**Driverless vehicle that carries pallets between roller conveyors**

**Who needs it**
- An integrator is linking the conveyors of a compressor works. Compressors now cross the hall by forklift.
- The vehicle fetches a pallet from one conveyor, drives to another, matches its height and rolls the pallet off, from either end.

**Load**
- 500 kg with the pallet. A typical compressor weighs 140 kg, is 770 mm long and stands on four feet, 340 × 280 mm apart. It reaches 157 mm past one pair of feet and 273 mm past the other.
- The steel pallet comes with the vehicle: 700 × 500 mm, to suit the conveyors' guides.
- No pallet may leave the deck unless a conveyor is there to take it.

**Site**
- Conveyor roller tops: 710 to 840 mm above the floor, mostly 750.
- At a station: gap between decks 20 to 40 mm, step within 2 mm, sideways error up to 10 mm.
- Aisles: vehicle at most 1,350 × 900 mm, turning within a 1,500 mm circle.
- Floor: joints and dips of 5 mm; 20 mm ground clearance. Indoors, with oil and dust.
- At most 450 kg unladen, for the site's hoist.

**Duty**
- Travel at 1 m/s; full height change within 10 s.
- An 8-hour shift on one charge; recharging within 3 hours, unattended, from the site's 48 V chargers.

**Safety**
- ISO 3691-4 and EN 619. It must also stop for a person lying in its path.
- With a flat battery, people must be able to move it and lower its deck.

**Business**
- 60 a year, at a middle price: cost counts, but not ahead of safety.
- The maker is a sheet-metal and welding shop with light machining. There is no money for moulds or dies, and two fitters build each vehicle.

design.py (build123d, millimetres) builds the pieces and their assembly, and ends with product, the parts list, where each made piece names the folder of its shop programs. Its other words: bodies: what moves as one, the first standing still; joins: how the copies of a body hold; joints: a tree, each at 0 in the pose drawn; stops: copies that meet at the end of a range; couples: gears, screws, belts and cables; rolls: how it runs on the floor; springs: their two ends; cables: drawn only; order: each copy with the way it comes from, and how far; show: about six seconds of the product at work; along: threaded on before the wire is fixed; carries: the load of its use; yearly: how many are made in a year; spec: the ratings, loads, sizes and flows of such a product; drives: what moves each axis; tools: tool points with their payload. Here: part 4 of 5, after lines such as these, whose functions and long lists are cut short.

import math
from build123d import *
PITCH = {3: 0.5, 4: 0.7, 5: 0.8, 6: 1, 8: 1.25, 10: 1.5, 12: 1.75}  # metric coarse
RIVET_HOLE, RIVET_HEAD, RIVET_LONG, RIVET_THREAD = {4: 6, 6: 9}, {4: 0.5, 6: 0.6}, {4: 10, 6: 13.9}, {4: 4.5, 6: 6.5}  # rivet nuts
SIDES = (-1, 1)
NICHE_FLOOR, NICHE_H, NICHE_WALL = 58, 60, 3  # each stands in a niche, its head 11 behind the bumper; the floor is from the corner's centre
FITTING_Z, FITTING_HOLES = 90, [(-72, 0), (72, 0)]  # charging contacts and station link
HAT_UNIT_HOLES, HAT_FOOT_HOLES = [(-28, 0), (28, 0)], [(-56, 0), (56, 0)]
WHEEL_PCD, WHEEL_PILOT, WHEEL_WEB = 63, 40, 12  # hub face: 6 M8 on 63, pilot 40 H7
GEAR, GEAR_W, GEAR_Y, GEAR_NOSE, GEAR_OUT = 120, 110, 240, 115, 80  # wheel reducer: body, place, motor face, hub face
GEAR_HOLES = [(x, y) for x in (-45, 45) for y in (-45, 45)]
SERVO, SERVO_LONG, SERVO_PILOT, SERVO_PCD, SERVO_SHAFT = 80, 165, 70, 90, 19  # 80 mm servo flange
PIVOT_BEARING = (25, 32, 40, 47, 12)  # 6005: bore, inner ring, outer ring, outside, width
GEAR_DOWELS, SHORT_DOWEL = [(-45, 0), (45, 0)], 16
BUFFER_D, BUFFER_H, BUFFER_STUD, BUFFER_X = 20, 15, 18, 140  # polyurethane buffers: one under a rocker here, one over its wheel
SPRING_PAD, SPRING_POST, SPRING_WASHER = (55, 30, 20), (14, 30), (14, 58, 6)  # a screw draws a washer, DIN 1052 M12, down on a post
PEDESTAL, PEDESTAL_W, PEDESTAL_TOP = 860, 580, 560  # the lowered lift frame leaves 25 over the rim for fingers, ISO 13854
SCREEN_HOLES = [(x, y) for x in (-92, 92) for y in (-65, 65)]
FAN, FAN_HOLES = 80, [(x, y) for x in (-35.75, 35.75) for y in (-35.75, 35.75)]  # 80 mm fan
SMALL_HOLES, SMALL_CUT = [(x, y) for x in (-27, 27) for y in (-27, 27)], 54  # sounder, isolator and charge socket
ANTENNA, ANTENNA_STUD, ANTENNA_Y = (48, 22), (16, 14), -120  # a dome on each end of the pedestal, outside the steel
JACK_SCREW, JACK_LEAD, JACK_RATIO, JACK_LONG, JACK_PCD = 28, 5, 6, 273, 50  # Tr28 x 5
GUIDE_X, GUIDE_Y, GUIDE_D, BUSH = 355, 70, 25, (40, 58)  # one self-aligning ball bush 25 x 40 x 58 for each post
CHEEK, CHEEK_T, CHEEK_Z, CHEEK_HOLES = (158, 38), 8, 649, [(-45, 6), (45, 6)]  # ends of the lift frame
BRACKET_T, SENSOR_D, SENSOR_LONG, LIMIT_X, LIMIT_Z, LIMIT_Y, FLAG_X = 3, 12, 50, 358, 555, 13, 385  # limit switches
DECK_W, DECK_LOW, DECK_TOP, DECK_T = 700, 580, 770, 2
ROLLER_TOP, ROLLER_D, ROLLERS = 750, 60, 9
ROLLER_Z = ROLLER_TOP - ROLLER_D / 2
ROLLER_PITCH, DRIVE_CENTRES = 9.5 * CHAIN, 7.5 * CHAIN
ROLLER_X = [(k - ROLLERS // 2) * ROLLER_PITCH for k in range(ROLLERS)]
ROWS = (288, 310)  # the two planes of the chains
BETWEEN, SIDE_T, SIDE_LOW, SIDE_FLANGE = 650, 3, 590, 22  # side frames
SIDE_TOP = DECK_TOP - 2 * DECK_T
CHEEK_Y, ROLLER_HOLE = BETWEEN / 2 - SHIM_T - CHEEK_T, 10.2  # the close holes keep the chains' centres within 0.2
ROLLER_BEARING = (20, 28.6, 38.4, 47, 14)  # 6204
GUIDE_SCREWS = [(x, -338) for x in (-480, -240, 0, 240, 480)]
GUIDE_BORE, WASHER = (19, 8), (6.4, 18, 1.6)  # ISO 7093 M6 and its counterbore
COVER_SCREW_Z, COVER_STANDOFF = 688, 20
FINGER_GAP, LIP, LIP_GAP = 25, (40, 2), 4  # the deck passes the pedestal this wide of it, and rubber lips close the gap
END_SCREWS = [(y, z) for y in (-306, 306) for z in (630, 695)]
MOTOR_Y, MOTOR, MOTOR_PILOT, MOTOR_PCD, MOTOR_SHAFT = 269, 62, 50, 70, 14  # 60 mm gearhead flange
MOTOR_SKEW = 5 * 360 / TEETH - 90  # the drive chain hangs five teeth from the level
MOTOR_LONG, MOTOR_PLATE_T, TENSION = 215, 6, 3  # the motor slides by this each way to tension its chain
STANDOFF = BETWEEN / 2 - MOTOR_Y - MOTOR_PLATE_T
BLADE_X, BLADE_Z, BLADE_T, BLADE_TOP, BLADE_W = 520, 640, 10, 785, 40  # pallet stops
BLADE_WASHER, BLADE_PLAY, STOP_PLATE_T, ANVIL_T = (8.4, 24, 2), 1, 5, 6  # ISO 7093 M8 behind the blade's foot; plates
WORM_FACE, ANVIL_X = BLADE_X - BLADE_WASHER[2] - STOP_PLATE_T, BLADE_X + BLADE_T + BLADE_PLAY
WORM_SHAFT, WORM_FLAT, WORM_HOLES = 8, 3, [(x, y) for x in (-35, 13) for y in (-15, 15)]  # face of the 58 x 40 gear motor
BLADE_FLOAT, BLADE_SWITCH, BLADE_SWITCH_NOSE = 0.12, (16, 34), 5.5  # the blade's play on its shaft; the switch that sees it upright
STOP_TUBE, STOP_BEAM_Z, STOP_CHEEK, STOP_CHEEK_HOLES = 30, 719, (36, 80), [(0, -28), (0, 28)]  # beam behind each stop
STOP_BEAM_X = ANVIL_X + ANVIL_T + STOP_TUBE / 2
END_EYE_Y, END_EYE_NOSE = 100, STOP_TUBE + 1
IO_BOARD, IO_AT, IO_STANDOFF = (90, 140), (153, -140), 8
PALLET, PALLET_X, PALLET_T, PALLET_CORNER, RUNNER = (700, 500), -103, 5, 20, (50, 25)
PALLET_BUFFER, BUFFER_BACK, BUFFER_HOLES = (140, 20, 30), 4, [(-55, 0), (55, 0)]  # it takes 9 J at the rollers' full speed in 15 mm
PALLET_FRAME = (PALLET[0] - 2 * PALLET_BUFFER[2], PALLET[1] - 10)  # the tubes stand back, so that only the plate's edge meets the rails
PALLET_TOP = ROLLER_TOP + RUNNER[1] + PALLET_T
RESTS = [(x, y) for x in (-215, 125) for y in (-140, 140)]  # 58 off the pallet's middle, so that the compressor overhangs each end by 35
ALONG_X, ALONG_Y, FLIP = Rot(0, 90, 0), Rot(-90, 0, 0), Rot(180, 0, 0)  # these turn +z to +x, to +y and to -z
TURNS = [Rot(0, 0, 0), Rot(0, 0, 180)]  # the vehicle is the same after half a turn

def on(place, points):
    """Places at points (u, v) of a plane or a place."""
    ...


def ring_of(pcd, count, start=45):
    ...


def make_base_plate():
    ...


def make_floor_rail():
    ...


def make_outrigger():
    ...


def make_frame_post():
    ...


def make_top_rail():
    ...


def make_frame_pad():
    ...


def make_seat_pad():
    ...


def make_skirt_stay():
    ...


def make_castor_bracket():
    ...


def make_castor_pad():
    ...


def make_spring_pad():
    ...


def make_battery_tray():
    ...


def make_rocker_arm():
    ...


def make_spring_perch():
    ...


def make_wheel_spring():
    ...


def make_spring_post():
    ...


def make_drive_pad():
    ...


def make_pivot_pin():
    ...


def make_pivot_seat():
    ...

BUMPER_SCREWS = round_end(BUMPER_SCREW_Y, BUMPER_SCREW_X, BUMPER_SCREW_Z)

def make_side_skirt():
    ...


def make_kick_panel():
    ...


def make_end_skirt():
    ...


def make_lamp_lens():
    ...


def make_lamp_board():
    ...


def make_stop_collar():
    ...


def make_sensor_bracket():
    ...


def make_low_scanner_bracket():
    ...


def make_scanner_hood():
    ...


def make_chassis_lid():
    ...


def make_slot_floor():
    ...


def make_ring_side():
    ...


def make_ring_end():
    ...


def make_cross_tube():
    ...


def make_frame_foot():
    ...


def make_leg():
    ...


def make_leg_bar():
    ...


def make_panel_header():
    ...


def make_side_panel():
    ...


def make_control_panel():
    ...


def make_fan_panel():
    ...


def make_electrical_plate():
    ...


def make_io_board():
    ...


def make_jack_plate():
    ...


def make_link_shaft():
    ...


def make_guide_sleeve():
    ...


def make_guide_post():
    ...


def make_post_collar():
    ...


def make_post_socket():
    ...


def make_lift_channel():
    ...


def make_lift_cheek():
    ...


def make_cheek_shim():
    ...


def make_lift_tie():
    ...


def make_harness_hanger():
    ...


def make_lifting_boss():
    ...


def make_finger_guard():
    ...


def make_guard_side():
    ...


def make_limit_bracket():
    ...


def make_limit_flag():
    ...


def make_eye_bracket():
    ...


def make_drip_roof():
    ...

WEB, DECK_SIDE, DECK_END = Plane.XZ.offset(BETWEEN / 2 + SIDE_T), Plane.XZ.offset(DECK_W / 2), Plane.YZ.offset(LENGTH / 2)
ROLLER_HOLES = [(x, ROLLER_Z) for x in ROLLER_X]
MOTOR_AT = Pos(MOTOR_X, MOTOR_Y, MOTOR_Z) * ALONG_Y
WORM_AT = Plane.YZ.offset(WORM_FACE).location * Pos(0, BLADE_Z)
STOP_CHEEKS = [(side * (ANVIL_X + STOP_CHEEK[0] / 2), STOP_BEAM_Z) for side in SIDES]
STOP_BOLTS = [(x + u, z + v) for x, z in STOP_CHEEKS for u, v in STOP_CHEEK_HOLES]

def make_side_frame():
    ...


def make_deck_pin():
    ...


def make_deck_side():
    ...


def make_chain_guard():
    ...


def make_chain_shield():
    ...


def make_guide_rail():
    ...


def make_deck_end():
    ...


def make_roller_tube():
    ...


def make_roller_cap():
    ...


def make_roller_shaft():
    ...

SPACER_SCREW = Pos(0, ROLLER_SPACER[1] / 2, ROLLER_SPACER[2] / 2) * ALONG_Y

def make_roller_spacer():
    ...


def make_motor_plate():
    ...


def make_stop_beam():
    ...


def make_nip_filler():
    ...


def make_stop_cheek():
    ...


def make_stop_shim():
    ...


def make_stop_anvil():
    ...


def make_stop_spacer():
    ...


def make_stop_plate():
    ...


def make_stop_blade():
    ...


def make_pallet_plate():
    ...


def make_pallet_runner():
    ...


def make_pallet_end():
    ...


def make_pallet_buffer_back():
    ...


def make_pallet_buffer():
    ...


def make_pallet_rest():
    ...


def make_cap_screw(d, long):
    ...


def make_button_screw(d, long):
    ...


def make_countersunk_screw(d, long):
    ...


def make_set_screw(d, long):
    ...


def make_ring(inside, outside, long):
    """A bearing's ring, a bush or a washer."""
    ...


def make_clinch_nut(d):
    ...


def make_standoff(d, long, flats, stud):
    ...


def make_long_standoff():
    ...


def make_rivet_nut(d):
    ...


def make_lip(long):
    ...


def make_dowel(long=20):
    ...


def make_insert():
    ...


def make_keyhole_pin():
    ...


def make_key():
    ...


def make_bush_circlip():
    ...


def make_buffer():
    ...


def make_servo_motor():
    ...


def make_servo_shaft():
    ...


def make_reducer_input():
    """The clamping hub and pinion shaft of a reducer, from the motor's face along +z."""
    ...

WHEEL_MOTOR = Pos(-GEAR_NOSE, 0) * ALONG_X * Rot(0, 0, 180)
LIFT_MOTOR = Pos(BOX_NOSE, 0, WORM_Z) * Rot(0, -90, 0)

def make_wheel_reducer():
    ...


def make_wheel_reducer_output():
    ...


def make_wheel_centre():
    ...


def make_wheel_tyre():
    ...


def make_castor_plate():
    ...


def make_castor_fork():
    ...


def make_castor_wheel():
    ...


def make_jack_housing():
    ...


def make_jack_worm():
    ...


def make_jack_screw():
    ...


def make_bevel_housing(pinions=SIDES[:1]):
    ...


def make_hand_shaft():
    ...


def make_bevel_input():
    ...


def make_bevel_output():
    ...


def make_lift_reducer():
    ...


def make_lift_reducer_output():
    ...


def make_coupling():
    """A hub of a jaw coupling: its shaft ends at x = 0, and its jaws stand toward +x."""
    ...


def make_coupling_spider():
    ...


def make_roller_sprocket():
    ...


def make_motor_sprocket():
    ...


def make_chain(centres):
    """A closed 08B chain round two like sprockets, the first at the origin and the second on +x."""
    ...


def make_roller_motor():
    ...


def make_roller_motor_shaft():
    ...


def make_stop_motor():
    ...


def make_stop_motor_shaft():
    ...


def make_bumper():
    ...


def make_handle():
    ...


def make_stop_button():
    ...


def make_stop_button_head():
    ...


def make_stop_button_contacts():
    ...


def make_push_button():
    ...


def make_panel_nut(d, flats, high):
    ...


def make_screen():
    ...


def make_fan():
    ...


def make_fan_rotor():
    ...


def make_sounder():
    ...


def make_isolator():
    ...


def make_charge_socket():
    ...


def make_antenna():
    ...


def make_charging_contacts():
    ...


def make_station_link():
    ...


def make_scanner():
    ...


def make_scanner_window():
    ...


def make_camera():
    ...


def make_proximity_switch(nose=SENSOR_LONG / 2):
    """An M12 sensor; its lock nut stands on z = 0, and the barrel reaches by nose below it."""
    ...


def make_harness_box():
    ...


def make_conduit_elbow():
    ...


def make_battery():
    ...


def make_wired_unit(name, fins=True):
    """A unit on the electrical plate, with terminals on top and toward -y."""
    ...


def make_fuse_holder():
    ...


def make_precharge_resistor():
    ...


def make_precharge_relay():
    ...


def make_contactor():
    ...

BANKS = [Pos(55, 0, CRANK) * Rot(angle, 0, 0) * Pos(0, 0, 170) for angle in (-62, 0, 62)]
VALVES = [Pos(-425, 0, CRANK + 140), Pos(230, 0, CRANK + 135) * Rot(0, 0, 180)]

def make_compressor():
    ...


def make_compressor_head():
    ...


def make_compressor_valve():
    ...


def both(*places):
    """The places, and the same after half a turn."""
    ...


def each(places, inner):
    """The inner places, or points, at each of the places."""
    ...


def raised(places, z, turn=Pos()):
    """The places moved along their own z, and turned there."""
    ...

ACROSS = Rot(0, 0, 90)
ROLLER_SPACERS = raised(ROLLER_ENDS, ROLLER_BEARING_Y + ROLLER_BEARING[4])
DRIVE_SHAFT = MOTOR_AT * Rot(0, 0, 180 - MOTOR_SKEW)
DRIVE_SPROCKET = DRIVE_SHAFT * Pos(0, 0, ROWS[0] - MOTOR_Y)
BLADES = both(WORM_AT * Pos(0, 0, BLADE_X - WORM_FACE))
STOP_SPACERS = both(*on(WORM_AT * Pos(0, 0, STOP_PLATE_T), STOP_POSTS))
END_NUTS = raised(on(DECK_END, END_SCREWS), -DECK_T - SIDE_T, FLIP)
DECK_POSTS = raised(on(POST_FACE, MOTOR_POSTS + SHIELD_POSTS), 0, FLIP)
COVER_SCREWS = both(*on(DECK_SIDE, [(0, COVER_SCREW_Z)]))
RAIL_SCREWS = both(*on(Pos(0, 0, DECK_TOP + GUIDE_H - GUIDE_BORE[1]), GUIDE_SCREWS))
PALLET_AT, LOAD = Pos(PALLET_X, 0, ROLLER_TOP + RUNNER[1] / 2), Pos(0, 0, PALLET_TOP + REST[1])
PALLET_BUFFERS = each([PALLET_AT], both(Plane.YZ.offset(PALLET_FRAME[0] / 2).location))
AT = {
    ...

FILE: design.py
    "Spacer screw": each(ROLLER_SPACERS, [SPACER_SCREW]),
    "Roller screw": both(*on(WEB, ROLLER_HOLES)),
    "Roller chain": [Pos(x, ROWS[k % 2], ROLLER_Z) * ALONG_Y * Rot(180 * k, 0, 0) for k, x in enumerate(ROLLER_X[:-1])],
    "Drive chain": [Pos(ROLLER_X[-1], ROWS[0], ROLLER_Z) * ALONG_Y * Rot(0, 0, 90 - MOTOR_SKEW) * FLIP],
    "Motor plate": TURNS[:1],
    "Chain shield": TURNS[:1],
    "Deck standoff": DECK_POSTS,
    "Standoff screw": raised(DECK_POSTS[:4], -MOTOR_PLATE_T, FLIP) + raised(DECK_POSTS[4:], -DECK_T, FLIP),
    "Web washer": raised(DECK_POSTS, STANDOFF + SIDE_T),
    "Web screw": raised(DECK_POSTS, STANDOFF + SIDE_T + WASHER[2]),
    "Roller motor": [MOTOR_AT],
    "Roller motor shaft": [DRIVE_SHAFT],
    "Roller motor screw": on(MOTOR_AT * Pos(0, 0, MOTOR_PLATE_T), ring_of(MOTOR_PCD, 4)),
    "Motor sprocket": [DRIVE_SPROCKET],
    "Sprocket screw": [DRIVE_SPROCKET * Pos(-21, 0, 12) * Rot(0, -90, 0)],
    "Deck end": TURNS,
    "Deck end screw": both(*on(DECK_END, END_SCREWS)),
    "Deck end nut": both(*END_NUTS[:2], *each(TURNS[1:], END_NUTS[2:])),
    "End lip": both(Pos(PEDESTAL / 2 + LIP_GAP, 0, DECK_LOW + DECK_T) * ACROSS),
    "Stop beam": both(Pos(STOP_BEAM_X, 0, STOP_BEAM_Z) * ACROSS * FLIP),
    "Nip filler": raised(TURNS, STOP_BEAM_Z + STOP_TUBE / 2),
    "Stop cheek": both(*on(Plane.XZ.offset(CHEEK_Y), STOP_CHEEKS)),
    "Stop shim": both(*on(Plane.XZ.offset(CHEEK_Y + CHEEK_T), STOP_CHEEKS)),
    "End eye": both(Pos(STOP_BEAM_X, END_EYE_Y, STOP_BEAM_Z - STOP_TUBE / 2) * FLIP),
    "Stop cheek screw": both(*on(WEB, STOP_BOLTS)),
    "Stop anvil": both(WORM_AT * Pos(0, 0, ANVIL_X - WORM_FACE)),
    "Stop plate": both(WORM_AT),
    "Stop spacer": STOP_SPACERS,
    "Stop plate screw": raised(STOP_SPACERS, BLADE_WASHER[2] + BLADE_T + BLADE_PLAY + ANVIL_T),
    "Stop motor": both(WORM_AT),
    "Stop motor shaft": both(WORM_AT),
    "Stop motor screw": both(*on(WORM_AT * Pos(0, 0, STOP_PLATE_T), WORM_HOLES)),
    "Blade washer": raised(BLADES, -BLADE_WASHER[2]),
    "Stop blade": BLADES,
    "Blade switch": both(WORM_AT * Pos(*BLADE_SWITCH) * FLIP),
    "Deck side": TURNS,
    "Side lip": both(Pos(0, -PEDESTAL_W / 2 - LIP_GAP, DECK_LOW + DECK_T)),
    "Cover nut": raised(COVER_SCREWS, BETWEEN / 2 - DECK_W / 2, FLIP),
    "Cover standoff": raised(COVER_SCREWS, -DECK_T - COVER_STANDOFF),
    "Cover washer": COVER_SCREWS,
    "Cover screw": raised(COVER_SCREWS, WASHER[2]),
    "Chain guard": TURNS,
    "Guide rail": raised(TURNS, DECK_TOP),
    "Guide nut": both(*raised(on(Pos(), GUIDE_SCREWS), SIDE_TOP - SIDE_T, FLIP)),
    "Guide washer": RAIL_SCREWS,
    "Guide screw": raised(RAIL_SCREWS, WASHER[2]),
    # pallet and load
    "Pallet plate": [Pos(PALLET_X, 0, PALLET_TOP - PALLET_T)],
    "Pallet runner": on(PALLET_AT, [(0, k * (PALLET_FRAME[1] - RUNNER[0]) / 2) for k in (-1, 0, 1)]),
    "Pallet end": each([PALLET_AT], both(Pos((PALLET_FRAME[0] - RUNNER[0]) / 2, 0) * Rot(0, 0, -90))),
    "Pallet nut": each(PALLET_BUFFERS, BUFFER_HOLES),
    "Pallet buffer back": PALLET_BUFFERS,
    "Pallet buffer": raised(PALLET_BUFFERS, BUFFER_BACK),
    "Pallet buffer screw": each(raised(PALLET_BUFFERS, BUFFER_BACK), BUFFER_HOLES),
    "Pallet rest": on(Pos(0, 0, PALLET_TOP), RESTS),
    "Compressor": [LOAD],
    "Compressor head": each([LOAD], BANKS),
    "Compressor valve": each([LOAD], VALVES),
}


def copies(piece, places):
    return [at * piece for at in places]


if __name__ == "__main__":
    assembly = Compound(children=[
        *copies(make_base_plate(), AT["Base plate"]),  # Base plate
        *copies(make_floor_rail(), AT["Floor rail"]),  # Floor rail
        *copies(make_outrigger(), AT["Outrigger"]),  # Outrigger
        *copies(make_seat_pad(), AT["Seat pad"]),  # Seat pad
        *copies(make_dowel(SHORT_DOWEL), AT["Seat dowel"]),  # Seat dowel
        *copies(make_frame_post(), AT["Frame post"]),  # Frame post
        *copies(make_top_rail(), AT["Top rail"]),  # Top rail
        *copies(make_frame_pad(), AT["Frame pad"]),  # Frame pad
        *copies(make_skirt_stay(), AT["Skirt stay"]),  # Skirt stay
        *copies(make_castor_bracket(), AT["Castor bracket"]),  # Castor bracket
        *copies(make_castor_pad(), AT["Castor pad"]),  # Castor pad
        *copies(make_spring_pad(), AT["Spring pad"]),  # Spring pad
        *copies(make_battery_tray(), AT["Battery tray"]),  # Battery tray
        *copies(make_rivet_nut(6), AT["Buffer nut"]),  # Buffer nut
        *copies(make_buffer(), AT["Buffer"]),  # Buffer
        *copies(make_rocker_arm(), AT["Rocker arm"]),  # Rocker arm
        *copies(make_spring_perch(), AT["Spring perch"]),  # Spring perch
        *copies(make_spring_post(), AT["Spring post"]),  # Spring post
        *copies(make_wheel_spring(), AT["Wheel spring"]),  # Wheel spring
        *copies(make_ring(*SPRING_WASHER), AT["Spring washer"]),  # Spring washer
        *copies(make_cap_screw(12, 140), AT["Spring screw"]),  # Spring screw
        *copies(make_drive_pad(), AT["Drive pad"]),  # Drive pad
        *copies(make_dowel(SHORT_DOWEL), AT["Reducer dowel"]),  # Reducer dowel
        *copies(make_pivot_pin(), AT["Pivot pin"]),  # Pivot pin
        *copies(make_pivot_seat(), AT["Pivot seat"]),  # Pivot seat
        *copies(make_ring(*PIVOT_BEARING[:2], PIVOT_BEARING[4]), AT["Pivot bearing inner"]),  # Pivot bearing inner
        *copies(make_ring(PIVOT_BEARING[1] + 0.1, *PIVOT_BEARING[3:]), AT["Pivot bearing outer"]),  # Pivot bearing outer
        *copies(make_cap_screw(8, 25), AT["Seat screw"]),  # Seat screw
        *copies(make_castor_plate(), AT["Castor plate"]),  # Castor plate
        *copies(make_castor_fork(), AT["Castor fork"]),  # Castor fork
        *copies(make_castor_wheel(), AT["Castor wheel"]),  # Castor wheel
        *copies(make_cap_screw(8, 16), AT["Castor screw"]),  # Castor screw
        *copies(make_wheel_reducer(), AT["Wheel reducer"]),  # Wheel reducer
        *copies(make_reducer_input(), AT["Wheel reducer input"]),  # Wheel reducer input
        *copies(make_wheel_reducer_output(), AT["Wheel reducer output"]),  # Wheel reducer output
        *copies(make_cap_screw(8, 20), AT["Reducer screw"]),  # Reducer screw
        *copies(make_servo_motor(), AT["Servo motor"]),  # Servo motor
        *copies(make_servo_shaft(), AT["Servo shaft"]),  # Servo shaft
        *copies(make_cap_screw(6, 20), AT["Servo screw"]),  # Servo screw
        *copies(make_wheel_centre(), AT["Wheel centre"]),  # Wheel centre
        *copies(make_wheel_tyre(), AT["Wheel tyre"]),  # Wheel tyre
        *copies(make_cap_screw(8, 25), AT["Wheel screw"]),  # Wheel screw
        *copies(make_sensor_bracket(), AT["Sensor bracket"]),  # Sensor bracket
        *copies(make_low_scanner_bracket(), AT["Low scanner bracket"]),  # Low scanner bracket
        *copies(make_button_screw(4, 8), AT["Bracket screw"]),  # Bracket screw
        *copies(make_clinch_nut(4), AT["Bracket nut"]),  # Bracket nut
        *copies(make_cap_screw(4, 8), AT["Sensor screw"]),  # Sensor screw
        *copies(make_scanner(), AT["Scanner"]),  # Scanner
        *copies(make_scanner_window(), AT["Scanner window"]),  # Scanner window
        *copies(make_camera(), AT["Camera"]),  # Camera
        *copies(make_battery(), AT["Battery"]),  # Battery
        *copies(make_cap_screw(8, 12), AT["Battery screw"]),  # Battery screw
        *copies(make_electrical_plate(), AT["Electrical plate"]),  # Electrical plate
        *copies(make_rivet_nut(6), AT["Electrical plate nut"]),  # Electrical plate nut
        *copies(make_cap_screw(6, 20), AT["Electrical plate screw"]),  # Electrical plate screw
        *copies(make_wired_unit("Servo drive"), AT["Servo drive"]),  # Servo drive
        *copies(make_wired_unit("Roller drive"), AT["Roller drive"]),  # Roller drive
        *copies(make_wired_unit("Bus block", fins=False), AT["Bus block"]),  # Bus block
        *copies(make_contactor(), AT["Contactor"]),  # Contactor
        *copies(make_wired_unit("Computer"), AT["Computer"]),  # Computer
        *copies(make_wired_unit("Safety controller", fins=False), AT["Safety controller"]),  # Safety controller
        *copies(make_wired_unit("Converter"), AT["Converter"]),  # Converter
        *copies(make_fuse_holder(), AT["Fuse holder"]),  # Fuse holder
        *copies(make_precharge_resistor(), AT["Precharge resistor"]),  # Precharge resistor
        *copies(make_precharge_relay(), AT["Precharge relay"]),  # Precharge relay
        *copies(make_contactor(), AT["Charge contactor"]),  # Charge contactor
        *copies(make_cap_screw(4, 8), AT["Unit screw"]),  # Unit screw
        *copies(make_standoff(3, IO_STANDOFF, 5.5, 6), AT["Board standoff"]),  # Board standoff
        *copies(make_io_board(), AT["IO board"]),  # IO board
        *copies(make_cap_screw(3, 6), AT["IO board screw"]),  # IO board screw
        *copies(make_slot_floor(), AT["Slot floor"]),  # Slot floor
        *copies(make_ring_side(), AT["Ring side"]),  # Ring side
        *copies(make_ring_end(), AT["Ring end"]),  # Ring end
        *copies(make_cross_tube(), AT["Cross tube"]),  # Cross tube
        *copies(make_frame_foot(), AT["Frame foot"]),  # Frame foot
        *copies(make_leg(), AT["Leg"]),  # Leg
        *copies(make_leg_bar(), AT["Leg bar"]),  # Leg bar
        *copies(make_dowel(), AT["Dowel"]),  # Dowel
        *copies(make_cap_screw(10, 20), AT["Foot screw"]),  # Foot screw
        *copies(make_chassis_lid(), AT["Chassis lid"]),  # Chassis lid
        *copies(make_rivet_nut(4), AT["Lid nut"]),  # Lid nut
        *copies(make_countersunk_screw(4, 20), AT["Lid screw"]),  # Lid screw
        *copies(make_side_skirt(), AT["Side skirt"]),  # Side skirt
        *copies(make_kick_panel(), AT["Kick panel"]),  # Kick panel
        *copies(make_clinch_nut(5), AT["Kick nut"]),  # Kick nut
        *copies(make_button_screw(5, 8), AT["Kick screw"]),  # Kick screw
        *copies(make_button_screw(5, 8), AT["Side skirt screw"]),  # Side skirt screw
        *copies(make_end_skirt(), AT["End skirt"]),  # End skirt
        *copies(make_button_screw(5, 8), AT["End skirt screw"]),  # End skirt screw
        *copies(make_bumper(), AT["Bumper"]),  # Bumper
        *copies(make_button_screw(4, 8), AT["Bumper screw"]),  # Bumper screw
        *copies(make_lamp_lens(), AT["Lamp lens"]),  # Lamp lens
        *copies(make_button_screw(4, 10), AT["Lamp screw"]),  # Lamp screw
        *copies(make_lamp_board(), AT["Lamp board"]),  # Lamp board
        *copies(make_cap_screw(3, 8), AT["Lamp board screw"]),  # Lamp board screw
        *copies(make_stop_collar(), AT["Stop collar"]),  # Stop collar
        *copies(make_insert(), AT["Niche insert"]),  # Niche insert
        *copies(make_button_screw(4, 8), AT["Niche screw"]),  # Niche screw
        *copies(make_scanner_hood(), AT["Scanner hood"]),  # Scanner hood
        *copies(make_insert(), AT["Hood insert"]),  # Hood insert
        *copies(make_button_screw(4, 8), AT["Hood screw"]),  # Hood screw
        *copies(make_stop_button(), AT["Stop button"]),  # Stop button
        *copies(make_stop_button_head(), AT["Stop button head"]),  # Stop button head
        *copies(make_stop_button_contacts(), AT["Stop contacts"]),  # Stop contacts
        *copies(make_station_link(), AT["Station link"]),  # Station link
        *copies(make_charging_contacts(), AT["Charging contacts"]),  # Charging contacts
        *copies(make_button_screw(5, 12), AT["Fitting screw"]),  # Fitting screw
        *copies(make_fan_panel(), AT["Fan panel"]),  # Fan panel
        *copies(make_control_panel(), AT["Control panel"]),  # Control panel
        *copies(make_clinch_nut(5), AT["Panel nut"]),  # Panel nut
        *copies(make_clinch_nut(5), AT["Sill nut"]),  # Sill nut
        *copies(make_button_screw(5, 12), AT["Sill screw"]),  # Sill screw
        *copies(make_sounder(), AT["Sounder"]),  # Sounder
        *copies(make_fan(), AT["Fan"]),  # Fan
        *copies(make_fan_rotor(), AT["Fan rotor"]),  # Fan rotor
        *copies(make_isolator(), AT["Isolator"]),  # Isolator
        *copies(make_charge_socket(), AT["Charge socket"]),  # Charge socket
        *copies(make_button_screw(4, 10), AT["Fan panel screw"]),  # Fan panel screw
        *copies(make_antenna(), AT["Antenna"]),  # Antenna
        *copies(make_panel_nut(ANTENNA_STUD[0], 20, 5), AT["Antenna nut"]),  # Antenna nut
        *copies(make_screen(), AT["Screen"]),  # Screen
        *copies(make_button_screw(4, 8), AT["Screen screw"]),  # Screen screw
        *copies(make_push_button(), AT["Push button"]),  # Push button
        *copies(make_panel_nut(22, 25, 3), AT["Push button nut"]),  # Push button nut
        *copies(make_panel_header(), AT["Panel header"]),  # Panel header
        *copies(make_button_screw(5, 8), AT["Header screw"]),  # Header screw
        *copies(make_side_panel(), AT["Side panel"]),  # Side panel
        *copies(make_keyhole_pin(), AT["Keyhole pin"]),  # Keyhole pin
        *copies(make_button_screw(5, 8), AT["Side panel screw"]),  # Side panel screw
        *copies(make_handle(), AT["Handle"]),  # Handle
        *copies(make_clinch_nut(4), AT["Handle nut"]),  # Handle nut
        *copies(make_button_screw(4, 8), AT["Handle screw"]),  # Handle screw
        *copies(make_jack_plate(), AT["Jack plate"]),  # Jack plate
        *copies(make_cap_screw(10, 25), AT["Jack plate screw"]),  # Jack plate screw
        *copies(make_jack_housing(), AT["Jack housing"]),  # Jack housing
        *copies(make_jack_worm(), AT["Jack worm"]),  # Jack worm
        *copies(make_jack_screw(), AT["Jack spindle"]),  # Jack spindle
        *copies(make_cap_screw(8, 25), AT["Jack foot screw"]),  # Jack foot screw
        *copies(make_cap_screw(8, 16), AT["Jack head screw"]),  # Jack head screw
        *copies(make_bevel_housing(), AT["Bevel housing"]),  # Bevel housing
        *copies(make_bevel_input(), AT["Bevel input"]),  # Bevel input
        *copies(make_bevel_output(), AT["Bevel output"]),  # Bevel output
        *copies(make_bevel_housing(SIDES), AT["Counter bevel housing"]),  # Counter bevel housing
        *copies(make_bevel_input(), AT["Counter bevel input"]),  # Counter bevel input
        *copies(make_bevel_output(), AT["Counter bevel output"]),  # Counter bevel output
        *copies(make_hand_shaft(), AT["Hand shaft"]),  # Hand shaft
        *copies(make_lift_reducer(), AT["Lift reducer"]),  # Lift reducer
        *copies(make_reducer_input(), AT["Lift reducer input"]),  # Lift reducer input
        *copies(make_lift_reducer_output(), AT["Lift reducer output"]),  # Lift reducer output
        *copies(make_cap_screw(8, 25), AT["Gearbox screw"]),  # Gearbox screw
        *copies(make_link_shaft(), AT["Link shaft"]),  # Link shaft
        *copies(make_key(), AT["Key"]),  # Key
        *copies(make_coupling(), AT["Line coupling"]),  # Line coupling
        *copies(make_coupling(), AT["Cross coupling"]),  # Cross coupling
        *copies(make_coupling_spider(), AT["Line spider"]),  # Line spider
        *copies(make_coupling_spider(), AT["Cross spider"]),  # Cross spider
        *copies(make_guide_sleeve(), AT["Guide sleeve"]),  # Guide sleeve
        *copies(make_ring(GUIDE_D + 0.02, *BUSH), AT["Ball bush"]),  # Ball bush
        *copies(make_bush_circlip(), AT["Bush circlip"]),  # Bush circlip
        *copies(make_cap_screw(6, 25), AT["Sleeve screw"]),  # Sleeve screw
        *copies(make_guide_post(), AT["Guide post"]),  # Guide post
        *copies(make_post_collar(), AT["Post collar"]),  # Post collar
        *copies(make_cap_screw(10, 25), AT["Collar screw"]),  # Collar screw
        *copies(make_cap_screw(10, 25), AT["Post screw"]),  # Post screw
        *copies(make_post_socket(), AT["Post socket"]),  # Post socket
        *copies(make_lift_channel(), AT["Lift channel"]),  # Lift channel
        *copies(make_lift_cheek(), AT["Lift cheek"]),  # Lift cheek
        *copies(make_cheek_shim(), AT["Cheek shim"]),  # Cheek shim
        *copies(make_lift_tie(), AT["Lift tie"]),  # Lift tie
        *copies(make_finger_guard(), AT["Finger guard"]),  # Finger guard
        *copies(make_button_screw(5, 8), AT["Guard screw"]),  # Guard screw
        *copies(make_clinch_nut(4), AT["Guard nut"]),  # Guard nut
        *copies(make_guard_side(), AT["Guard side"]),  # Guard side
        *copies(make_button_screw(4, 6), AT["Guard side screw"]),  # Guard side screw
        *copies(make_limit_bracket(), AT["Limit bracket"]),  # Limit bracket
        *copies(make_cap_screw(5, 12), AT["Limit bracket screw"]),  # Limit bracket screw
        *copies(make_proximity_switch(), AT["Limit switch"]),  # Limit switch
        *copies(make_panel_nut(SENSOR_D, 17, 4), AT["Limit switch nut"]),  # Limit switch nut
        *copies(make_limit_flag(), AT["Limit flag"]),  # Limit flag
        *copies(make_cap_screw(5, 8), AT["Flag screw"]),  # Flag screw
        *copies(make_eye_bracket(), AT["Eye bracket"]),  # Eye bracket
        *copies(make_cap_screw(5, 8), AT["Eye screw"]),  # Eye screw
        *copies(make_proximity_switch(), AT["Pallet sensor"]),  # Pallet sensor
        *copies(make_harness_hanger(), AT["Harness hanger"]),  # Harness hanger
        *copies(make_harness_box(), AT["Harness box"]),  # Harness box
        *copies(make_conduit_elbow(), AT["Conduit elbow"]),  # Conduit elbow
        *copies(make_cap_screw(4, 12), AT["Harness screw"]),  # Harness screw
        *copies(make_lifting_boss(), AT["Lifting boss"]),  # Lifting boss
        *copies(make_drip_roof(), AT["Drip roof"]),  # Drip roof
        *copies(make_cap_screw(12, 20), AT["Roof screw"]),  # Roof screw
        *copies(make_side_frame(), AT["Side frame"]),  # Side frame
        *copies(make_deck_pin(), AT["Deck pin"]),  # Deck pin
        *copies(make_cap_screw(8, 12), AT["Cheek screw"]),  # Cheek screw
        *copies(make_roller_tube(), AT["Roller tube"]),  # Roller tube
        *copies(make_roller_cap(), AT["Roller cap"]),  # Roller cap
        *copies(make_roller_sprocket(), AT["Roller sprocket"]),  # Roller sprocket
        *copies(make_roller_shaft(), AT["Roller shaft"]),  # Roller shaft
        *copies(make_ring(*ROLLER_BEARING[:2], ROLLER_BEARING[4]), AT["Roller bearing inner"]),  # Roller bearing inner
        *copies(make_ring(ROLLER_BEARING[1] + 0.1, *ROLLER_BEARING[3:]), AT["Roller bearing outer"]),  # Roller bearing outer
        *copies(make_roller_spacer(), AT["Roller spacer"]),  # Roller spacer
        *copies(make_set_screw(4, 4), AT["Spacer screw"]),  # Spacer screw
        *copies(make_cap_screw(10, 20), AT["Roller screw"]),  # Roller screw
        *copies(make_chain(ROLLER_PITCH), AT["Roller chain"]),  # Roller chain
        *copies(make_chain(DRIVE_CENTRES), AT["Drive chain"]),  # Drive chain
        *copies(make_motor_plate(), AT["Motor plate"]),  # Motor plate
        *copies(make_chain_shield(), AT["Chain shield"]),  # Chain shield
        *copies(make_long_standoff(), AT["Deck standoff"]),  # Deck standoff
        *copies(make_cap_screw(6, 16), AT["Standoff screw"]),  # Standoff screw
        *copies(make_ring(*WASHER), AT["Web washer"]),  # Web washer
        *copies(make_cap_screw(6, 16), AT["Web screw"]),  # Web screw
        *copies(make_roller_motor(), AT["Roller motor"]),  # Roller motor
        *copies(make_roller_motor_shaft(), AT["Roller motor shaft"]),  # Roller motor shaft
        *copies(make_button_screw(5, 12), AT["Roller motor screw"]),  # Roller motor screw
        *copies(make_motor_sprocket(), AT["Motor sprocket"]),  # Motor sprocket
        *copies(make_set_screw(6, 12), AT["Sprocket screw"]),  # Sprocket screw
        *copies(make_deck_end(), AT["Deck end"]),  # Deck end
        *copies(make_button_screw(5, 8), AT["Deck end screw"]),  # Deck end screw
        *copies(make_clinch_nut(5), AT["Deck end nut"]),  # Deck end nut
        *copies(make_lip(PEDESTAL_W + 2 * LIP_GAP - 2), AT["End lip"]),  # End lip
        *copies(make_stop_beam(), AT["Stop beam"]),  # Stop beam
        *copies(make_nip_filler(), AT["Nip filler"]),  # Nip filler
        *copies(make_stop_cheek(), AT["Stop cheek"]),  # Stop cheek
        *copies(make_stop_shim(), AT["Stop shim"]),  # Stop shim
        *copies(make_proximity_switch(END_EYE_NOSE), AT["End eye"]),  # End eye
        *copies(make_cap_screw(8, 12), AT["Stop cheek screw"]),  # Stop cheek screw
        *copies(make_stop_anvil(), AT["Stop anvil"]),  # Stop anvil
        *copies(make_stop_plate(), AT["Stop plate"]),  # Stop plate
        *copies(make_stop_spacer(), AT["Stop spacer"]),  # Stop spacer
        *copies(make_cap_screw(5, 25), AT["Stop plate screw"]),  # Stop plate screw
        *copies(make_stop_motor(), AT["Stop motor"]),  # Stop motor
        *copies(make_stop_motor_shaft(), AT["Stop motor shaft"]),  # Stop motor shaft
        *copies(make_countersunk_screw(4, 10), AT["Stop motor screw"]),  # Stop motor screw
        *copies(make_ring(*BLADE_WASHER), AT["Blade washer"]),  # Blade washer
        *copies(make_stop_blade(), AT["Stop blade"]),  # Stop blade
        *copies(make_proximity_switch(BLADE_SWITCH_NOSE), AT["Blade switch"]),  # Blade switch
        *copies(make_deck_side(), AT["Deck side"]),  # Deck side
        *copies(make_lip(PEDESTAL + 2 * FINGER_GAP - 2), AT["Side lip"]),  # Side lip
        *copies(make_clinch_nut(6), AT["Cover nut"]),  # Cover nut
        *copies(make_standoff(6, COVER_STANDOFF, 10, 8), AT["Cover standoff"]),  # Cover standoff
        *copies(make_ring(*WASHER), AT["Cover washer"]),  # Cover washer
        *copies(make_button_screw(6, 12), AT["Cover screw"]),  # Cover screw
        *copies(make_chain_guard(), AT["Chain guard"]),  # Chain guard
        *copies(make_guide_rail(), AT["Guide rail"]),  # Guide rail
        *copies(make_clinch_nut(6), AT["Guide nut"]),  # Guide nut
        *copies(make_ring(*WASHER), AT["Guide washer"]),  # Guide washer
        *copies(make_cap_screw(6, 25), AT["Guide screw"]),  # Guide screw
        *copies(make_pallet_plate(), AT["Pallet plate"]),  # Pallet plate
        *copies(make_pallet_runner(), AT["Pallet runner"]),  # Pallet runner
        *copies(make_pallet_end(), AT["Pallet end"]),  # Pallet end
        *copies(make_rivet_nut(6), AT["Pallet nut"]),  # Pallet nut
        *copies(make_pallet_buffer_back(), AT["Pallet buffer back"]),  # Pallet buffer back
        *copies(make_pallet_buffer(), AT["Pallet buffer"]),  # Pallet buffer
        *copies(make_cap_screw(6, 20), AT["Pallet buffer screw"]),  # Pallet buffer screw
        *copies(make_pallet_rest(), AT["Pallet rest"]),  # Pallet rest
        *copies(make_compressor(), AT["Compressor"]),  # Compressor
        *copies(make_compressor_head(), AT["Compressor head"]),  # Compressor head
        *copies(make_compressor_valve(), AT["Compressor valve"]),  # Compressor valve
    ])


# ======== The product


def of(*names):
    """All copies of these pieces."""
    return [f"{name}-{k + 1}" for name in names for k in range(len(AT[name]))]


def share(k, count, *names):
    """The copies of these pieces that belong to the k-th of count like sub-assemblies."""
    return [copy for name in names for copy in of(name)[k * len(AT[name]) // count:(k + 1) * len(AT[name]) // count]]


def one(name, k):
    return of(name)[k]


def spot(place):
    return [round(value, 3) for value in place.position]


def way(place, sign=1):
    """The direction of a place's z axis."""
    return [round(sign * value, 5) for value in place.z_axis.direction]


def threads(d, places, deep, male=False, pitch=None):
    """Threads that run from each place down its z axis."""
    return [{"male": male, "d": d, "pitch": pitch or PITCH[d], "from": spot(at), "to": spot(at * Pos(0, 0, -deep))} for at in places]


def made(material, finish, *names, **words):
    return {name: {"folder": name.lower().replace(" ", "_"), "material": material, "finish": finish, **words} for name in names}


def standard(size, *names):
    return {name: {"bought": size} for name in names}


def bought(what, finish, grams, material="steel", **words):
    return {"bought": what, "finish": finish, "material": material, "grams": grams, **words}


def rivet_nut(d, grams):
    return bought(f"blind rivet nut M{d}, reduced head, sheet 0.5-3, steel", ZINC, grams,
                  threads=threads(d, [Pos(0, 0, RIVET_THREAD[d] - RIVET_LONG[d])], RIVET_THREAD[d]))


RED, BLACK, GREY, ZINC, ALU = "#a30f22 paint", "black paint", "#38393b paint", "zinc steel", "aluminium"
STEEL, COIL, ALLOY, PLATE_ALLOY = "mild steel S235", "steel DC01", "aluminium 5052-H32", "aluminium 6061-T6"
SERVO_NAME = "servo motor 48 V 750 W, 2.39 N m, 3000 rpm, 80 mm flange, with brake, its hand release, and safety-rated absolute encoder"
WHEEL_GEAR = "right-angle wheel reducer 25:1, 160 N m, slit clamp hub in, flange out, 8 kN radial"
LIFT_GEAR = "bevel gearbox 2:1, slit clamp hub in, through shaft out"
# The two bevel boxes face each other on one shaft, so their crown wheels lie on opposite sides, and all four spindles rise together
BEVEL_GEARS = {box: f"spiral bevel gearbox 1:1, 90 mm, 30 N m, crown wheel {side}"
               for box, side in (("Bevel", "left of the input"), ("Counter bevel", "right of the input, second pinion with a hexagon of 13"))}
PALLET_RUBBER = "rubber buffer rail 140 x 20 x 30 on a steel back, 60 Shore A"
JACK_NAME = "worm gear lead screw jack 10 kN, Tr28 x 5, 6:1, travel 160"
WHEEL_NAME = "drive wheel 200 x 60, polyurethane on a steel centre, 600 kg"
CASTOR_NAME = "heavy twin-wheel swivel castor 100 mm, 128 high, 4 M8 on 80 x 60, 400 kg"
ROLLER_MOTOR = "brushless gear motor 48 V 200 W, planetary gearbox 50:1, 25 N m, with brake and Hall sensors"
STOP_MOTOR = "worm gear motor 24 V 10 rpm, 3.5 N m, 58 x 40, shaft 8 mm, with a 24 V Hall encoder"
STOP_NAME, FAN_NAME = "emergency stop button 22 mm, 40 mm head, twist release", "axial fan 80 x 80 x 25, 24 V 2 W"

SCANNER_NAME, COMPRESSOR = "safety laser scanner 275 degrees, 24 V 4 W", "semi-hermetic six-cylinder compressor"
SWITCH_THREAD = lambda nose: threads(SENSOR_D, [Pos()], nose, male=True, pitch=1)
MOTOR_SCREWS = lambda place: threads(6, on(place * FLIP, ring_of(SERVO_PCD, 4)), 14)
SCREWS = {
    "ISO4762 M3x6": ["IO board screw"],
    "ISO4762 M3x8": ["Lamp board screw"],
    "ISO4762 M4x8": ["Unit screw", "Sensor screw"],
    "ISO4762 M4x12": ["Harness screw"],
    "ISO4762 M5x8": ["Flag screw", "Eye screw"],
    "ISO4762 M5x12": ["Limit bracket screw"],
    "ISO4762 M5x25": ["Stop plate screw"],
    "ISO4762 M6x16": ["Standoff screw", "Web screw"],
    "ISO4762 M6x20": ["Servo screw", "Electrical plate screw", "Pallet buffer screw"],
    "ISO4762 M6x25": ["Guide screw", "Sleeve screw"],
    "ISO4762 M8x12": ["Battery screw", "Cheek screw", "Stop cheek screw"],
    "ISO4762 M8x16": ["Jack head screw", "Castor screw"],
    "ISO4762 M8x20": ["Reducer screw"],
    "ISO4762 M8x25": ["Seat screw", "Wheel screw", "Jack foot screw", "Gearbox screw"],
    "ISO4762 M10x20": ["Foot screw", "Roller screw"],
    "ISO4762 M10x25": ["Jack plate screw", "Collar screw", "Post screw"],
    "ISO4762 M12x20": ["Roof screw"],
    "ISO4762 M12x140": ["Spring screw"],
    "ISO7380 M4x6": ["Guard side screw"],
    "ISO7380 M4x8": ["Bracket screw", "Bumper screw", "Screen screw", "Handle screw", "Niche screw", "Hood screw"],
    "ISO7380 M4x10": ["Lamp screw", "Fan panel screw"],
    "ISO7380 M5x8": ["Kick screw", "Side skirt screw", "End skirt screw", "Side panel screw", "Header screw", "Guard screw", "Deck end screw"],
    "ISO7380 M5x12": ["Fitting screw", "Roller motor screw", "Sill screw"],
    "ISO7380 M6x12": ["Cover screw"],
    "ISO10642 M4x10": ["Stop motor screw"],
    "ISO10642 M4x20": ["Lid screw"],
    "ISO4026 M4x4": ["Spacer screw"],
    "ISO4026 M6x12": ["Sprocket screw"],
}

PIECES = {
    **made(STEEL, BLACK, "Base plate", "Floor rail", "Outrigger", "Frame post", "Top rail", "Frame pad", "Skirt stay", "Spring pad", "Drive pad",
           "Castor pad", "Ring side", "Ring end", "Cross tube", "Frame foot", "Leg", "Leg bar", "Lift channel", "Lift cheek", "Lift tie",
           "Post socket", "Side frame", "Deck pin", "Stop cheek", "Seat pad", "Lifting boss", "Harness hanger"),
    **made("structural steel S355", BLACK, "Rocker arm", "Spring perch", "Castor bracket", "Pivot pin", "Stop beam", "Stop anvil", "Nip filler"),
    **made("spring steel", BLACK, "Wheel spring"),
    **made(COIL, BLACK, "Battery tray", "Slot floor", "Kick panel"),
    **made(COIL, RED, "Side skirt", "End skirt", "Side panel", "Panel header", "Fan panel", "Control panel", "Finger guard", "Guard side"),
    **made(ALLOY, RED, "Deck side", "Deck end", "Chain guard"),
    **made(ALLOY, GREY, "Chassis lid"),
    **made("structural steel S355", RED, "Stop blade"),
    **made(COIL, ZINC, "Sensor bracket", "Low scanner bracket", "Cheek shim", "Stop shim"),
    **made(STEEL, ZINC, "Limit bracket", "Limit flag", "Eye bracket", "Motor plate", "Stop plate", "Stop spacer",
           "Post collar", "Roller tube", "Roller cap", "Roller spacer", "Spring post"),
    **made("steel C45", "blackened steel", "Link shaft", "Roller shaft"),
    **made("hardened shaft steel", "steel", "Guide post"),
    **made(PLATE_ALLOY, ALU, "Pivot seat", "Jack plate", "Guide sleeve"),
    **made(ALLOY, ALU, "Electrical plate", "Chain shield", "Drip roof"),
    **made("HDPE", "black plastic", "Guide rail"),
    **made("acrylic", "white plastic", "Lamp lens"),
    **made("PETG", "yellow plastic", "Stop collar"),
    **made("PETG", "black plastic", "Scanner hood"),
    **made("FR4", "green plastic", "IO board", "Lamp board"),
    **made(STEEL, GREY, "Pallet plate", "Pallet runner", "Pallet end"),
    **made("acetal (POM)", "black plastic", "Pallet rest"),
    **{name: {"bought": size, "finish": ZINC} for size, names in SCREWS.items() for name in names},
    **standard("BEARING 6005", "Pivot bearing inner", "Pivot bearing outer"),
    **standard("BEARING 6204", "Roller bearing inner", "Roller bearing outer"),
    **standard("CLINCH M5", "Kick nut", "Panel nut", "Sill nut", "Deck end nut"),
    **standard("CLINCH M4", "Handle nut", "Bracket nut", "Guard nut"),
    **standard("CLINCH M6", "Cover nut", "Guide nut"),
    "Lid nut": rivet_nut(4, 1.1),
    **{name: rivet_nut(6, 3.4) for name in ("Buffer nut", "Electrical plate nut", "Pallet nut")},
    **standard("ISO2338 8x20", "Dowel"),
    **standard("ISO2338 8x16", "Seat dowel", "Reducer dowel"),
    **standard("INSERT M4x8", "Niche insert", "Hood insert"),
    "Keyhole pin": bought("self-clinching keyhole pin, flush, for sheet of 1.5, head 6", "steel", 1, "stainless steel"),
    "Spring washer": bought("heavy washer DIN 1052 M12, 14 x 58 x 6", ZINC, 117),
    "Pallet buffer back": bought(PALLET_RUBBER, ZINC, 85),
    "Pallet buffer": bought(PALLET_RUBBER, "black rubber", 78, "rubber"),
    **{name: bought("large washer ISO 7093 M6, 6.4 x 18 x 1.6", ZINC, 3) for name in ("Cover washer", "Guide washer", "Web washer")},
    "Blade washer": bought("large washer ISO 7093 M8, 8.4 x 24 x 2", ZINC, 6),
    "Deck standoff": bought("steel standoff M6 x 50, tapped at both ends", ZINC, 28, threads=threads(6, [FLIP, Pos(0, 0, STANDOFF)], 16)),
    **{name: bought("self-adhesive EPDM strip 40 x 2, cut to length", "black rubber", grams, "rubber EPDM")
       for name, grams in (("Side lip", 90), ("End lip", 58))},
    "Cover standoff": bought("steel standoff M6 x 20, with a stud of 8", ZINC, 12,
                             threads=threads(6, [Pos()], 8, male=True) + threads(6, [Pos(0, 0, COVER_STANDOFF)], 12)),
    "Board standoff": bought("brass board standoff M3 x 8, with a stud of 6", "brass", 2, "brass",
                             threads=threads(3, [Pos()], 6, male=True) + threads(3, [Pos(0, 0, IO_STANDOFF)], 6)),
    "Key": bought("parallel key DIN6885 A 5 x 5 x 20, steel C45", "steel", 4),
    "Bush circlip": bought("bore circlip DIN 472 40 x 1.75, groove 42.5 x 1.85", "blackened steel", 5, "spring steel"),
    "Ball bush": bought("self-aligning linear ball bush 25 x 40 x 58, 0.5 degrees, sealed, 3800 N", "steel", 135),
    "Buffer": bought("polyurethane stop buffer 20 x 15, 90 Shore A, one stud M6 x 18", "black rubber", 11, "rubber PU",
                     threads=threads(6, [Pos()], BUFFER_STUD, male=True)),
    "Servo motor": bought(SERVO_NAME, BLACK, 3400, ALU),
    "Servo shaft": bought(SERVO_NAME, "steel", 150),
    "Wheel reducer": bought(WHEEL_GEAR, ALU, 4600, ALU, threads=MOTOR_SCREWS(WHEEL_MOTOR)
                            + threads(8, each([Pos(), FLIP], [(*hole, GEAR / 2) for hole in GEAR_HOLES]), 18)),
    "Wheel reducer input": bought(WHEEL_GEAR, "steel", 390),
    "Wheel reducer output": bought(WHEEL_GEAR, "steel", 2600, threads=threads(8, on(Pos(), ring_of(WHEEL_PCD, 6, 30)), 17)),
    "Wheel centre": bought(WHEEL_NAME, GREY, 3170),
    "Wheel tyre": bought(WHEEL_NAME, "black rubber", 620, "polyurethane"),
    "Castor plate": bought(CASTOR_NAME, ZINC, 790),
    "Castor fork": bought(CASTOR_NAME, ZINC, 570),
    "Castor wheel": bought(CASTOR_NAME, "black plastic", 800, "polyurethane"),
    "Jack housing": bought(JACK_NAME, ALU, 2400, ALU),
    "Jack worm": bought(JACK_NAME, "steel", 500),
    "Jack spindle": bought(JACK_NAME, "steel", 1400, threads=threads(8, on(Pos(), ring_of(JACK_PCD, 4)), 10)),
    **{f"{box} housing": bought(what, ALU, 1700, ALU) for box, what in BEVEL_GEARS.items()},
    **{f"{box} input": bought(what, "steel", 90) for box, what in BEVEL_GEARS.items()},
    **{f"{box} output": bought(what, "steel", 600) for box, what in BEVEL_GEARS.items()},
    "Hand shaft": bought(BEVEL_GEARS["Counter bevel"], "steel", 80),
    "Lift reducer": bought(LIFT_GEAR, ALU, 2200, ALU, threads=MOTOR_SCREWS(LIFT_MOTOR)),
    "Lift reducer input": bought(LIFT_GEAR, "steel", 390),
    "Lift reducer output": bought(LIFT_GEAR, "steel", 650),
    **{name: bought("slit clamp hub of a flexible jaw coupling, size 19, 40 x 25, bore 16 with keyway", ALU, 80, ALU)
       for name in ("Line coupling", "Cross coupling")},
    **{name: bought("spider of a flexible jaw coupling, size 19, 98 Shore A, 17 N m", "red plastic", 10, "polyurethane")
       for name in ("Line spider", "Cross spider")},
    "Roller sprocket": bought("weld-in roller head with two sprockets 08B 17 teeth, for tube 60 x 2 and bearing 6204", ZINC, 730),
    "Motor sprocket": bought("sprocket 08B 17 teeth, bore 14 with keyway", "blackened steel", 410,
                             threads=threads(6, [Pos(-22.5, 0, 12) * Rot(0, -90, 0)], 13)),
    "Roller chain": bought("roller chain 08B-1, 36 links", "blackened steel", 320),
    "Drive chain": bought("roller chain 08B-1, 32 links", "blackened steel", 285),
    "Roller motor": bought(ROLLER_MOTOR, BLACK, 2600, ALU, threads=threads(5, on(Pos(), ring_of(MOTOR_PCD, 4)), 12)),
    "Roller motor shaft": bought(ROLLER_MOTOR, "steel", 80),
    "Stop motor": bought(STOP_MOTOR, ZINC, 390, threads=threads(4, on(Pos(), WORM_HOLES), 6)),
    "Stop motor shaft": bought(STOP_MOTOR, "steel", 19),
    "Bumper": bought("rubber safety edge 30 x 18 on its formed rail, 2 NC", "black rubber", 750,
                     ALU, threads=threads(4, each(BUMPER_SCREWS, [FLIP]), 8)),
    "Handle": bought("recessed pull handle 116 x 62, stainless", "#d8d6cf paint", 110, "stainless steel"),
    "Stop button": bought(STOP_NAME, "black plastic", 20, "PA6", threads=threads(22, [Pos()], 13, male=True, pitch=1.5)),
    "Stop button head": bought(STOP_NAME, "red plastic", 18, "PA6"),
    "Stop contacts": bought("contact block 2 NC with ring nut, for a 22 mm button, 24 V 3 A", "black plastic", 35, "PA6",
                            threads=threads(22, [Pos(0, 0, -NICHE_WALL)], 13 - NICHE_WALL, pitch=1.5)),
    "Push button": bought("lit push button 22 mm, momentary, 24 V 5 A", "steel", 25, threads=threads(22, [Pos()], 16, male=True, pitch=1)),
    "Push button nut": bought("panel nut M22 x 1", "steel", 4, threads=threads(22, [Pos(0, 0, 3)], 3, pitch=1)),
    "Screen": bought("touch panel 7 inch, 24 V 6 W", "black plastic", 650, "ABS", threads=threads(4, on(FLIP, SCREEN_HOLES), 8)),
    "Fan": bought(FAN_NAME, "black plastic", 55, "PBT", threads=threads(4, on(FLIP, FAN_HOLES), 10)),
    "Fan rotor": bought(FAN_NAME, "black plastic", 30, "PBT"),
    "Sounder": bought("voice sounder 24 V 3 W", "black plastic", 120, "ABS", threads=threads(4, on(FLIP, SMALL_HOLES), 10)),
    "Isolator": bought("battery isolator switch 48 V 150 A", "black plastic", 220, "PA6", threads=threads(4, on(FLIP, SMALL_HOLES), 10)),
    "Charge socket": bought("charge socket with sprung cap, touch-proof, 2 poles and a pilot, 60 V 50 A", "black plastic", 190,
                            "PA6", threads=threads(4, on(FLIP, SMALL_HOLES), 10)),
    "Antenna": bought("dome antenna 2.4 and 5 GHz, 48 x 22, with an M16 stud and a coaxial lead", "black plastic", 60, "ASA",
                      threads=threads(ANTENNA_STUD[0], [Pos()], ANTENNA_STUD[1], male=True, pitch=1.5)),
    "Antenna nut": bought("panel nut M16 x 1.5", "steel", 6, "brass", threads=threads(ANTENNA_STUD[0], [Pos(0, 0, 5)], 5, pitch=1.5)),
    "Charging contacts": bought("charging contact block, flush, 2 poles and a pilot, 60 V 40 A", "black plastic", 330,
                                "PA6", threads=threads(5, on(FLIP, FITTING_HOLES), 12.5)),
    "Station link": bought("optical data link 8 bit, flush, 24 V 2 W", "black plastic", 110, "ABS", threads=threads(5, on(FLIP, FITTING_HOLES), 12.5)),
    "Scanner": bought(SCANNER_NAME, "yellow paint", 250, ALU, threads=threads(4, on(FLIP, HAT_UNIT_HOLES), 10)),
    "Scanner window": bought(SCANNER_NAME, "black plastic", 60, "PC"),
    "Camera": bought("floor code camera 24 V 4 W", BLACK, 200, ALU, threads=threads(4, on(FLIP, HAT_UNIT_HOLES), 10)),
    **{name: bought("inductive proximity switch M12 x 1, 24 V PNP, 4 mm range, with lock nut", "steel", 30, "brass",
                    threads=SWITCH_THREAD(SENSOR_LONG / 2)) for name in ("Limit switch", "Pallet sensor")},
    "Limit switch nut": bought("thin panel nut M12x1, hexagon 17, 4 thick, brass", "steel", 4, "brass",
                               threads=threads(SENSOR_D, [Pos(0, 0, 4)], 4, pitch=1)),
    "Blade switch": bought("inductive safety switch M12 x 1, 24 V, two outputs, 4 mm range, with lock nut", "steel", 30, "brass",
                           threads=SWITCH_THREAD(BLADE_SWITCH_NOSE)),
    "End eye": bought("diffuse photo-eye M12 x 1, 24 V PNP, 60 mm range, background suppressed, with lock nut", "steel", 25, "brass",
                      threads=SWITCH_THREAD(END_EYE_NOSE)),
    "Harness box": bought("junction box 190 x 80 x 55 with 48 plug terminals, conduit fitting, 8 glands M12 and one M16", "black plastic", 480, "PA6"),
    "Conduit elbow": bought("flanged elbow for corrugated conduit of 25, with strain relief", "black plastic", 45, "PA6"),
    "Battery": bought("lithium iron phosphate battery 48 V 50 Ah, with protection board and thermistors", GREY, 30000),
    "Servo drive": bought("servo drive 48 V, 25 A, 60 A peak, 24 V logic, CAN, safe torque off, brake and encoder outputs", ALU, 800, ALU),
    "Roller drive": bought("brushless motor drive 48 V 10 A, 24 V logic, CAN, safe torque off, brake output", ALU, 380, ALU),
    "Bus block": bought("two-pole distribution block 48 V 125 A, with branch fuses", "grey plastic", 200, "PA6"),
    **{name: bought("DC contactor 48 V 100 A, coil 24 V, with mirror contact", "black plastic", 300, "PA6")
       for name in ("Contactor", "Charge contactor")},
    "Precharge relay": bought("DC relay 48 V 10 A, coil 24 V, with force-guided contacts", "black plastic", 45, "PA6"),
    "Computer": bought("navigation computer with gyro and wireless client for two antennas, 24 V 20 W", BLACK, 1100, ALU),
    "Safety controller": bought("safety controller 24 V 4 W, 36 inputs, 2 encoder inputs, 8 outputs, safety relay 3 A, CAN",
                                "yellow plastic", 420, "PC"),
    "Converter": bought("DC converter 48 V to 24 V, 240 W", ALU, 420, ALU),
    "Fuse holder": bought("fuse holder 58 V with a 100 A main fuse, a 50 A charge fuse and a 10 A branch fuse", "black plastic", 130, "PA6"),
    "Precharge resistor": bought("aluminium-clad resistor 22 ohm 50 W", ALU, 35, ALU),
    "Compressor": bought(COMPRESSOR, "#55565a paint", 118000, "cast iron", prop=True),
    "Compressor head": bought(COMPRESSOR, "#77787b paint", 6000, "cast iron", prop=True),
    "Compressor valve": bought(COMPRESSOR, "#2c2c2e paint", 2000, "cast iron", prop=True),
}

# ---- What moves as one
HANDS, CORNERS = ("near", "far"), ("near front", "far front", "near rear", "far rear")
BOXES = ("Counter bevel", "Bevel")
BODIES = {"chassis": []}
for k, hand in enumerate(HANDS):
    BODIES[f"{hand} rocker"] = share(k, 3, "Servo motor", "Servo screw") + share(
        k, 2, "Rocker arm", "Spring perch", "Drive pad", "Reducer dowel", "Wheel reducer", "Reducer screw", "Pivot pin", "Pivot bearing inner")
    BODIES[f"{hand} wheel"] = share(k, 2, "Wheel reducer output", "Wheel centre", "Wheel tyre", "Wheel screw")
    BODIES[f"{hand} rotor"] = [one("Servo shaft", k), one("Wheel reducer input", k)]
    BODIES[f"{hand} line"] = share(k, 2, "Jack worm", "Link shaft", "Key", "Line coupling", "Line spider") + of(f"{BOXES[k]} output")
for k, corner in enumerate(CORNERS):
    BODIES[f"{corner} fork"], BODIES[f"{corner} castor"] = [one("Castor fork", k)], [one("Castor wheel", k)]
BODIES["cross shaft"] = of("Lift reducer output", "Cross coupling", "Cross spider", "Counter bevel input", "Bevel input")
BODIES["lift rotor"] = [one("Servo shaft", 2), *of("Lift reducer input")]
BODIES["hand shaft"] = of("Hand shaft")
BODIES["deck"] = of("Harness screw")[:4] + of(
    "Jack spindle", "Jack head screw", "Guide post", "Post collar", "Collar screw", "Post screw", "Post socket", "Lift channel", "Lift cheek",
    "Lift tie", "Finger guard", "Guard screw", "Limit flag", "Flag screw", "Eye bracket", "Eye screw", "Pallet sensor", "Side frame", "Cheek screw",
    "Roller shaft", "Roller bearing inner", "Roller spacer", "Spacer screw", "Roller screw", "Roller chain", "Drive chain", "Motor plate",
    "Chain shield", "Deck standoff", "Standoff screw", "Web washer", "Web screw", "Roller motor", "Roller motor screw", "Deck end",
    "Deck end screw", "Deck end nut", "End lip", "Stop beam", "Stop cheek", "Stop cheek screw", "Stop anvil", "Stop plate", "Stop spacer",
    "Stop plate screw", "Stop motor", "Stop motor screw", "Nip filler", "Deck side", "Side lip", "Cover nut", "Guide nut", "Cover standoff",
    "Cover washer", "Cover screw", "Chain guard", "Guide rail", "Guide washer", "Guide screw", "Cheek shim", "Deck pin", "Stop shim", "End eye",
    "Blade switch", "Lifting boss", "Drip roof", "Roof screw", "Harness hanger", "Harness box", "Guard nut", "Guard side", "Guard side screw")
for k in range(ROLLERS):
    BODIES[f"roller {k + 1}"] = share(k, ROLLERS, "Roller tube", "Roller cap", "Roller sprocket", "Roller bearing outer")
BODIES["roller drive"] = of("Roller motor shaft", "Motor sprocket", "Sprocket screw")
ENDS = ("front", "rear")
for k, end in enumerate(ENDS):
    BODIES[f"{end} stop"] = share(k, 2, "Stop motor shaft", "Blade washer", "Stop blade")
    BODIES[f"{end} button"] = [one("Stop button head", k)]
BODIES["fan"] = of("Fan rotor")
BODIES["pallet"] = of("Pallet plate", "Pallet runner", "Pallet end", "Pallet nut", "Pallet buffer back", "Pallet buffer", "Pallet buffer screw",
                      "Pallet rest", "Compressor", "Compressor head", "Compressor valve")


def joined(how, first, second):
    """Each copy of the first list joined to its like in the second; the shorter list is shared out."""
    count = max(len(first), len(second))
    return [[first[k * len(first) // count], second[k * len(second) // count], how] for k in range(count)]


def nearest(how, first, second):
    """Each copy of one piece joined to the nearest copy of another."""
    closest = lambda at: min(range(len(AT[second])), key=lambda k: (AT[second][k].position - at.position).length)
    return [[copy, one(second, closest(at)), how] for copy, at in zip(of(first), AT[first])]


def crossed(how, first, second):
    return [[a, b, how] for a in of(first) for b in of(second)]


CLINCHED = {"Kick nut": "Kick panel", "Handle nut": "Side panel", "Bracket nut": "Slot floor", "Sill nut": "Chassis lid",
            "Deck end nut": "Side frame", "Cover nut": "Side frame", "Guide nut": "Side frame", "Keyhole pin": "Side panel"}
RIVETED = [(of("Buffer nut"), of("Outrigger")[::2] + of("Ring side")), (of("Electrical plate nut"), of("Top rail")),
           (of("Lid nut")[:6], of("Ring end")[::-1]), (of("Lid nut")[6:], of("Ring side")), (of("Pallet nut"), of("Pallet end"))]
AT_EACH_END = [*[(name, "Lift channel", "weld") for name in ("Lift cheek", "Post socket", "Lifting boss")], ("Guard nut", "Finger guard", "press")]


def hubs(n):
    """The four coupling hubs along a link shaft, from the bevel box to the jack."""
    return share(n, 4, "Line coupling")[::1 if n % 2 else -1]


JOINS = [
    *joined("weld", of("Floor rail", "Outrigger", "Skirt stay", "Battery tray"), of("Base plate")),
    *[join for name in ("Outrigger", "Frame post") for join in joined("weld", of(name), of("Floor rail"))],
    *[join for name in ("Frame post", "Frame pad") for join in joined("weld", of(name), of("Top rail"))],
    *[join for rail in ("Floor rail", "Top rail") for join in joined("weld", of("Castor bracket"), 2 * of(rail))],
    *joined("weld", of("Castor pad"), of("Castor bracket")),
    *[join for name in ("Pivot pin", "Drive pad", "Spring perch") for join in joined("weld", of(name), of("Rocker arm"))],
    *joined("weld", of("Spring pad"), of("Outrigger")[::2]), *joined("weld", of("Seat pad"), of("Outrigger")[1::2]),
    *joined("press", of("Seat dowel"), of("Seat pad")), *joined("press", of("Reducer dowel"), of("Drive pad")),
    *joined("press", of("Niche insert", "Hood insert"), of("Stop collar", "Scanner hood")),
    *joined("weld", of("Deck pin"), of("Side frame")),
    *joined("press", of("Pivot bearing inner"), of("Pivot pin")),
    *joined("clamp", of("Wheel reducer input", "Lift reducer input"), of("Servo shaft")),
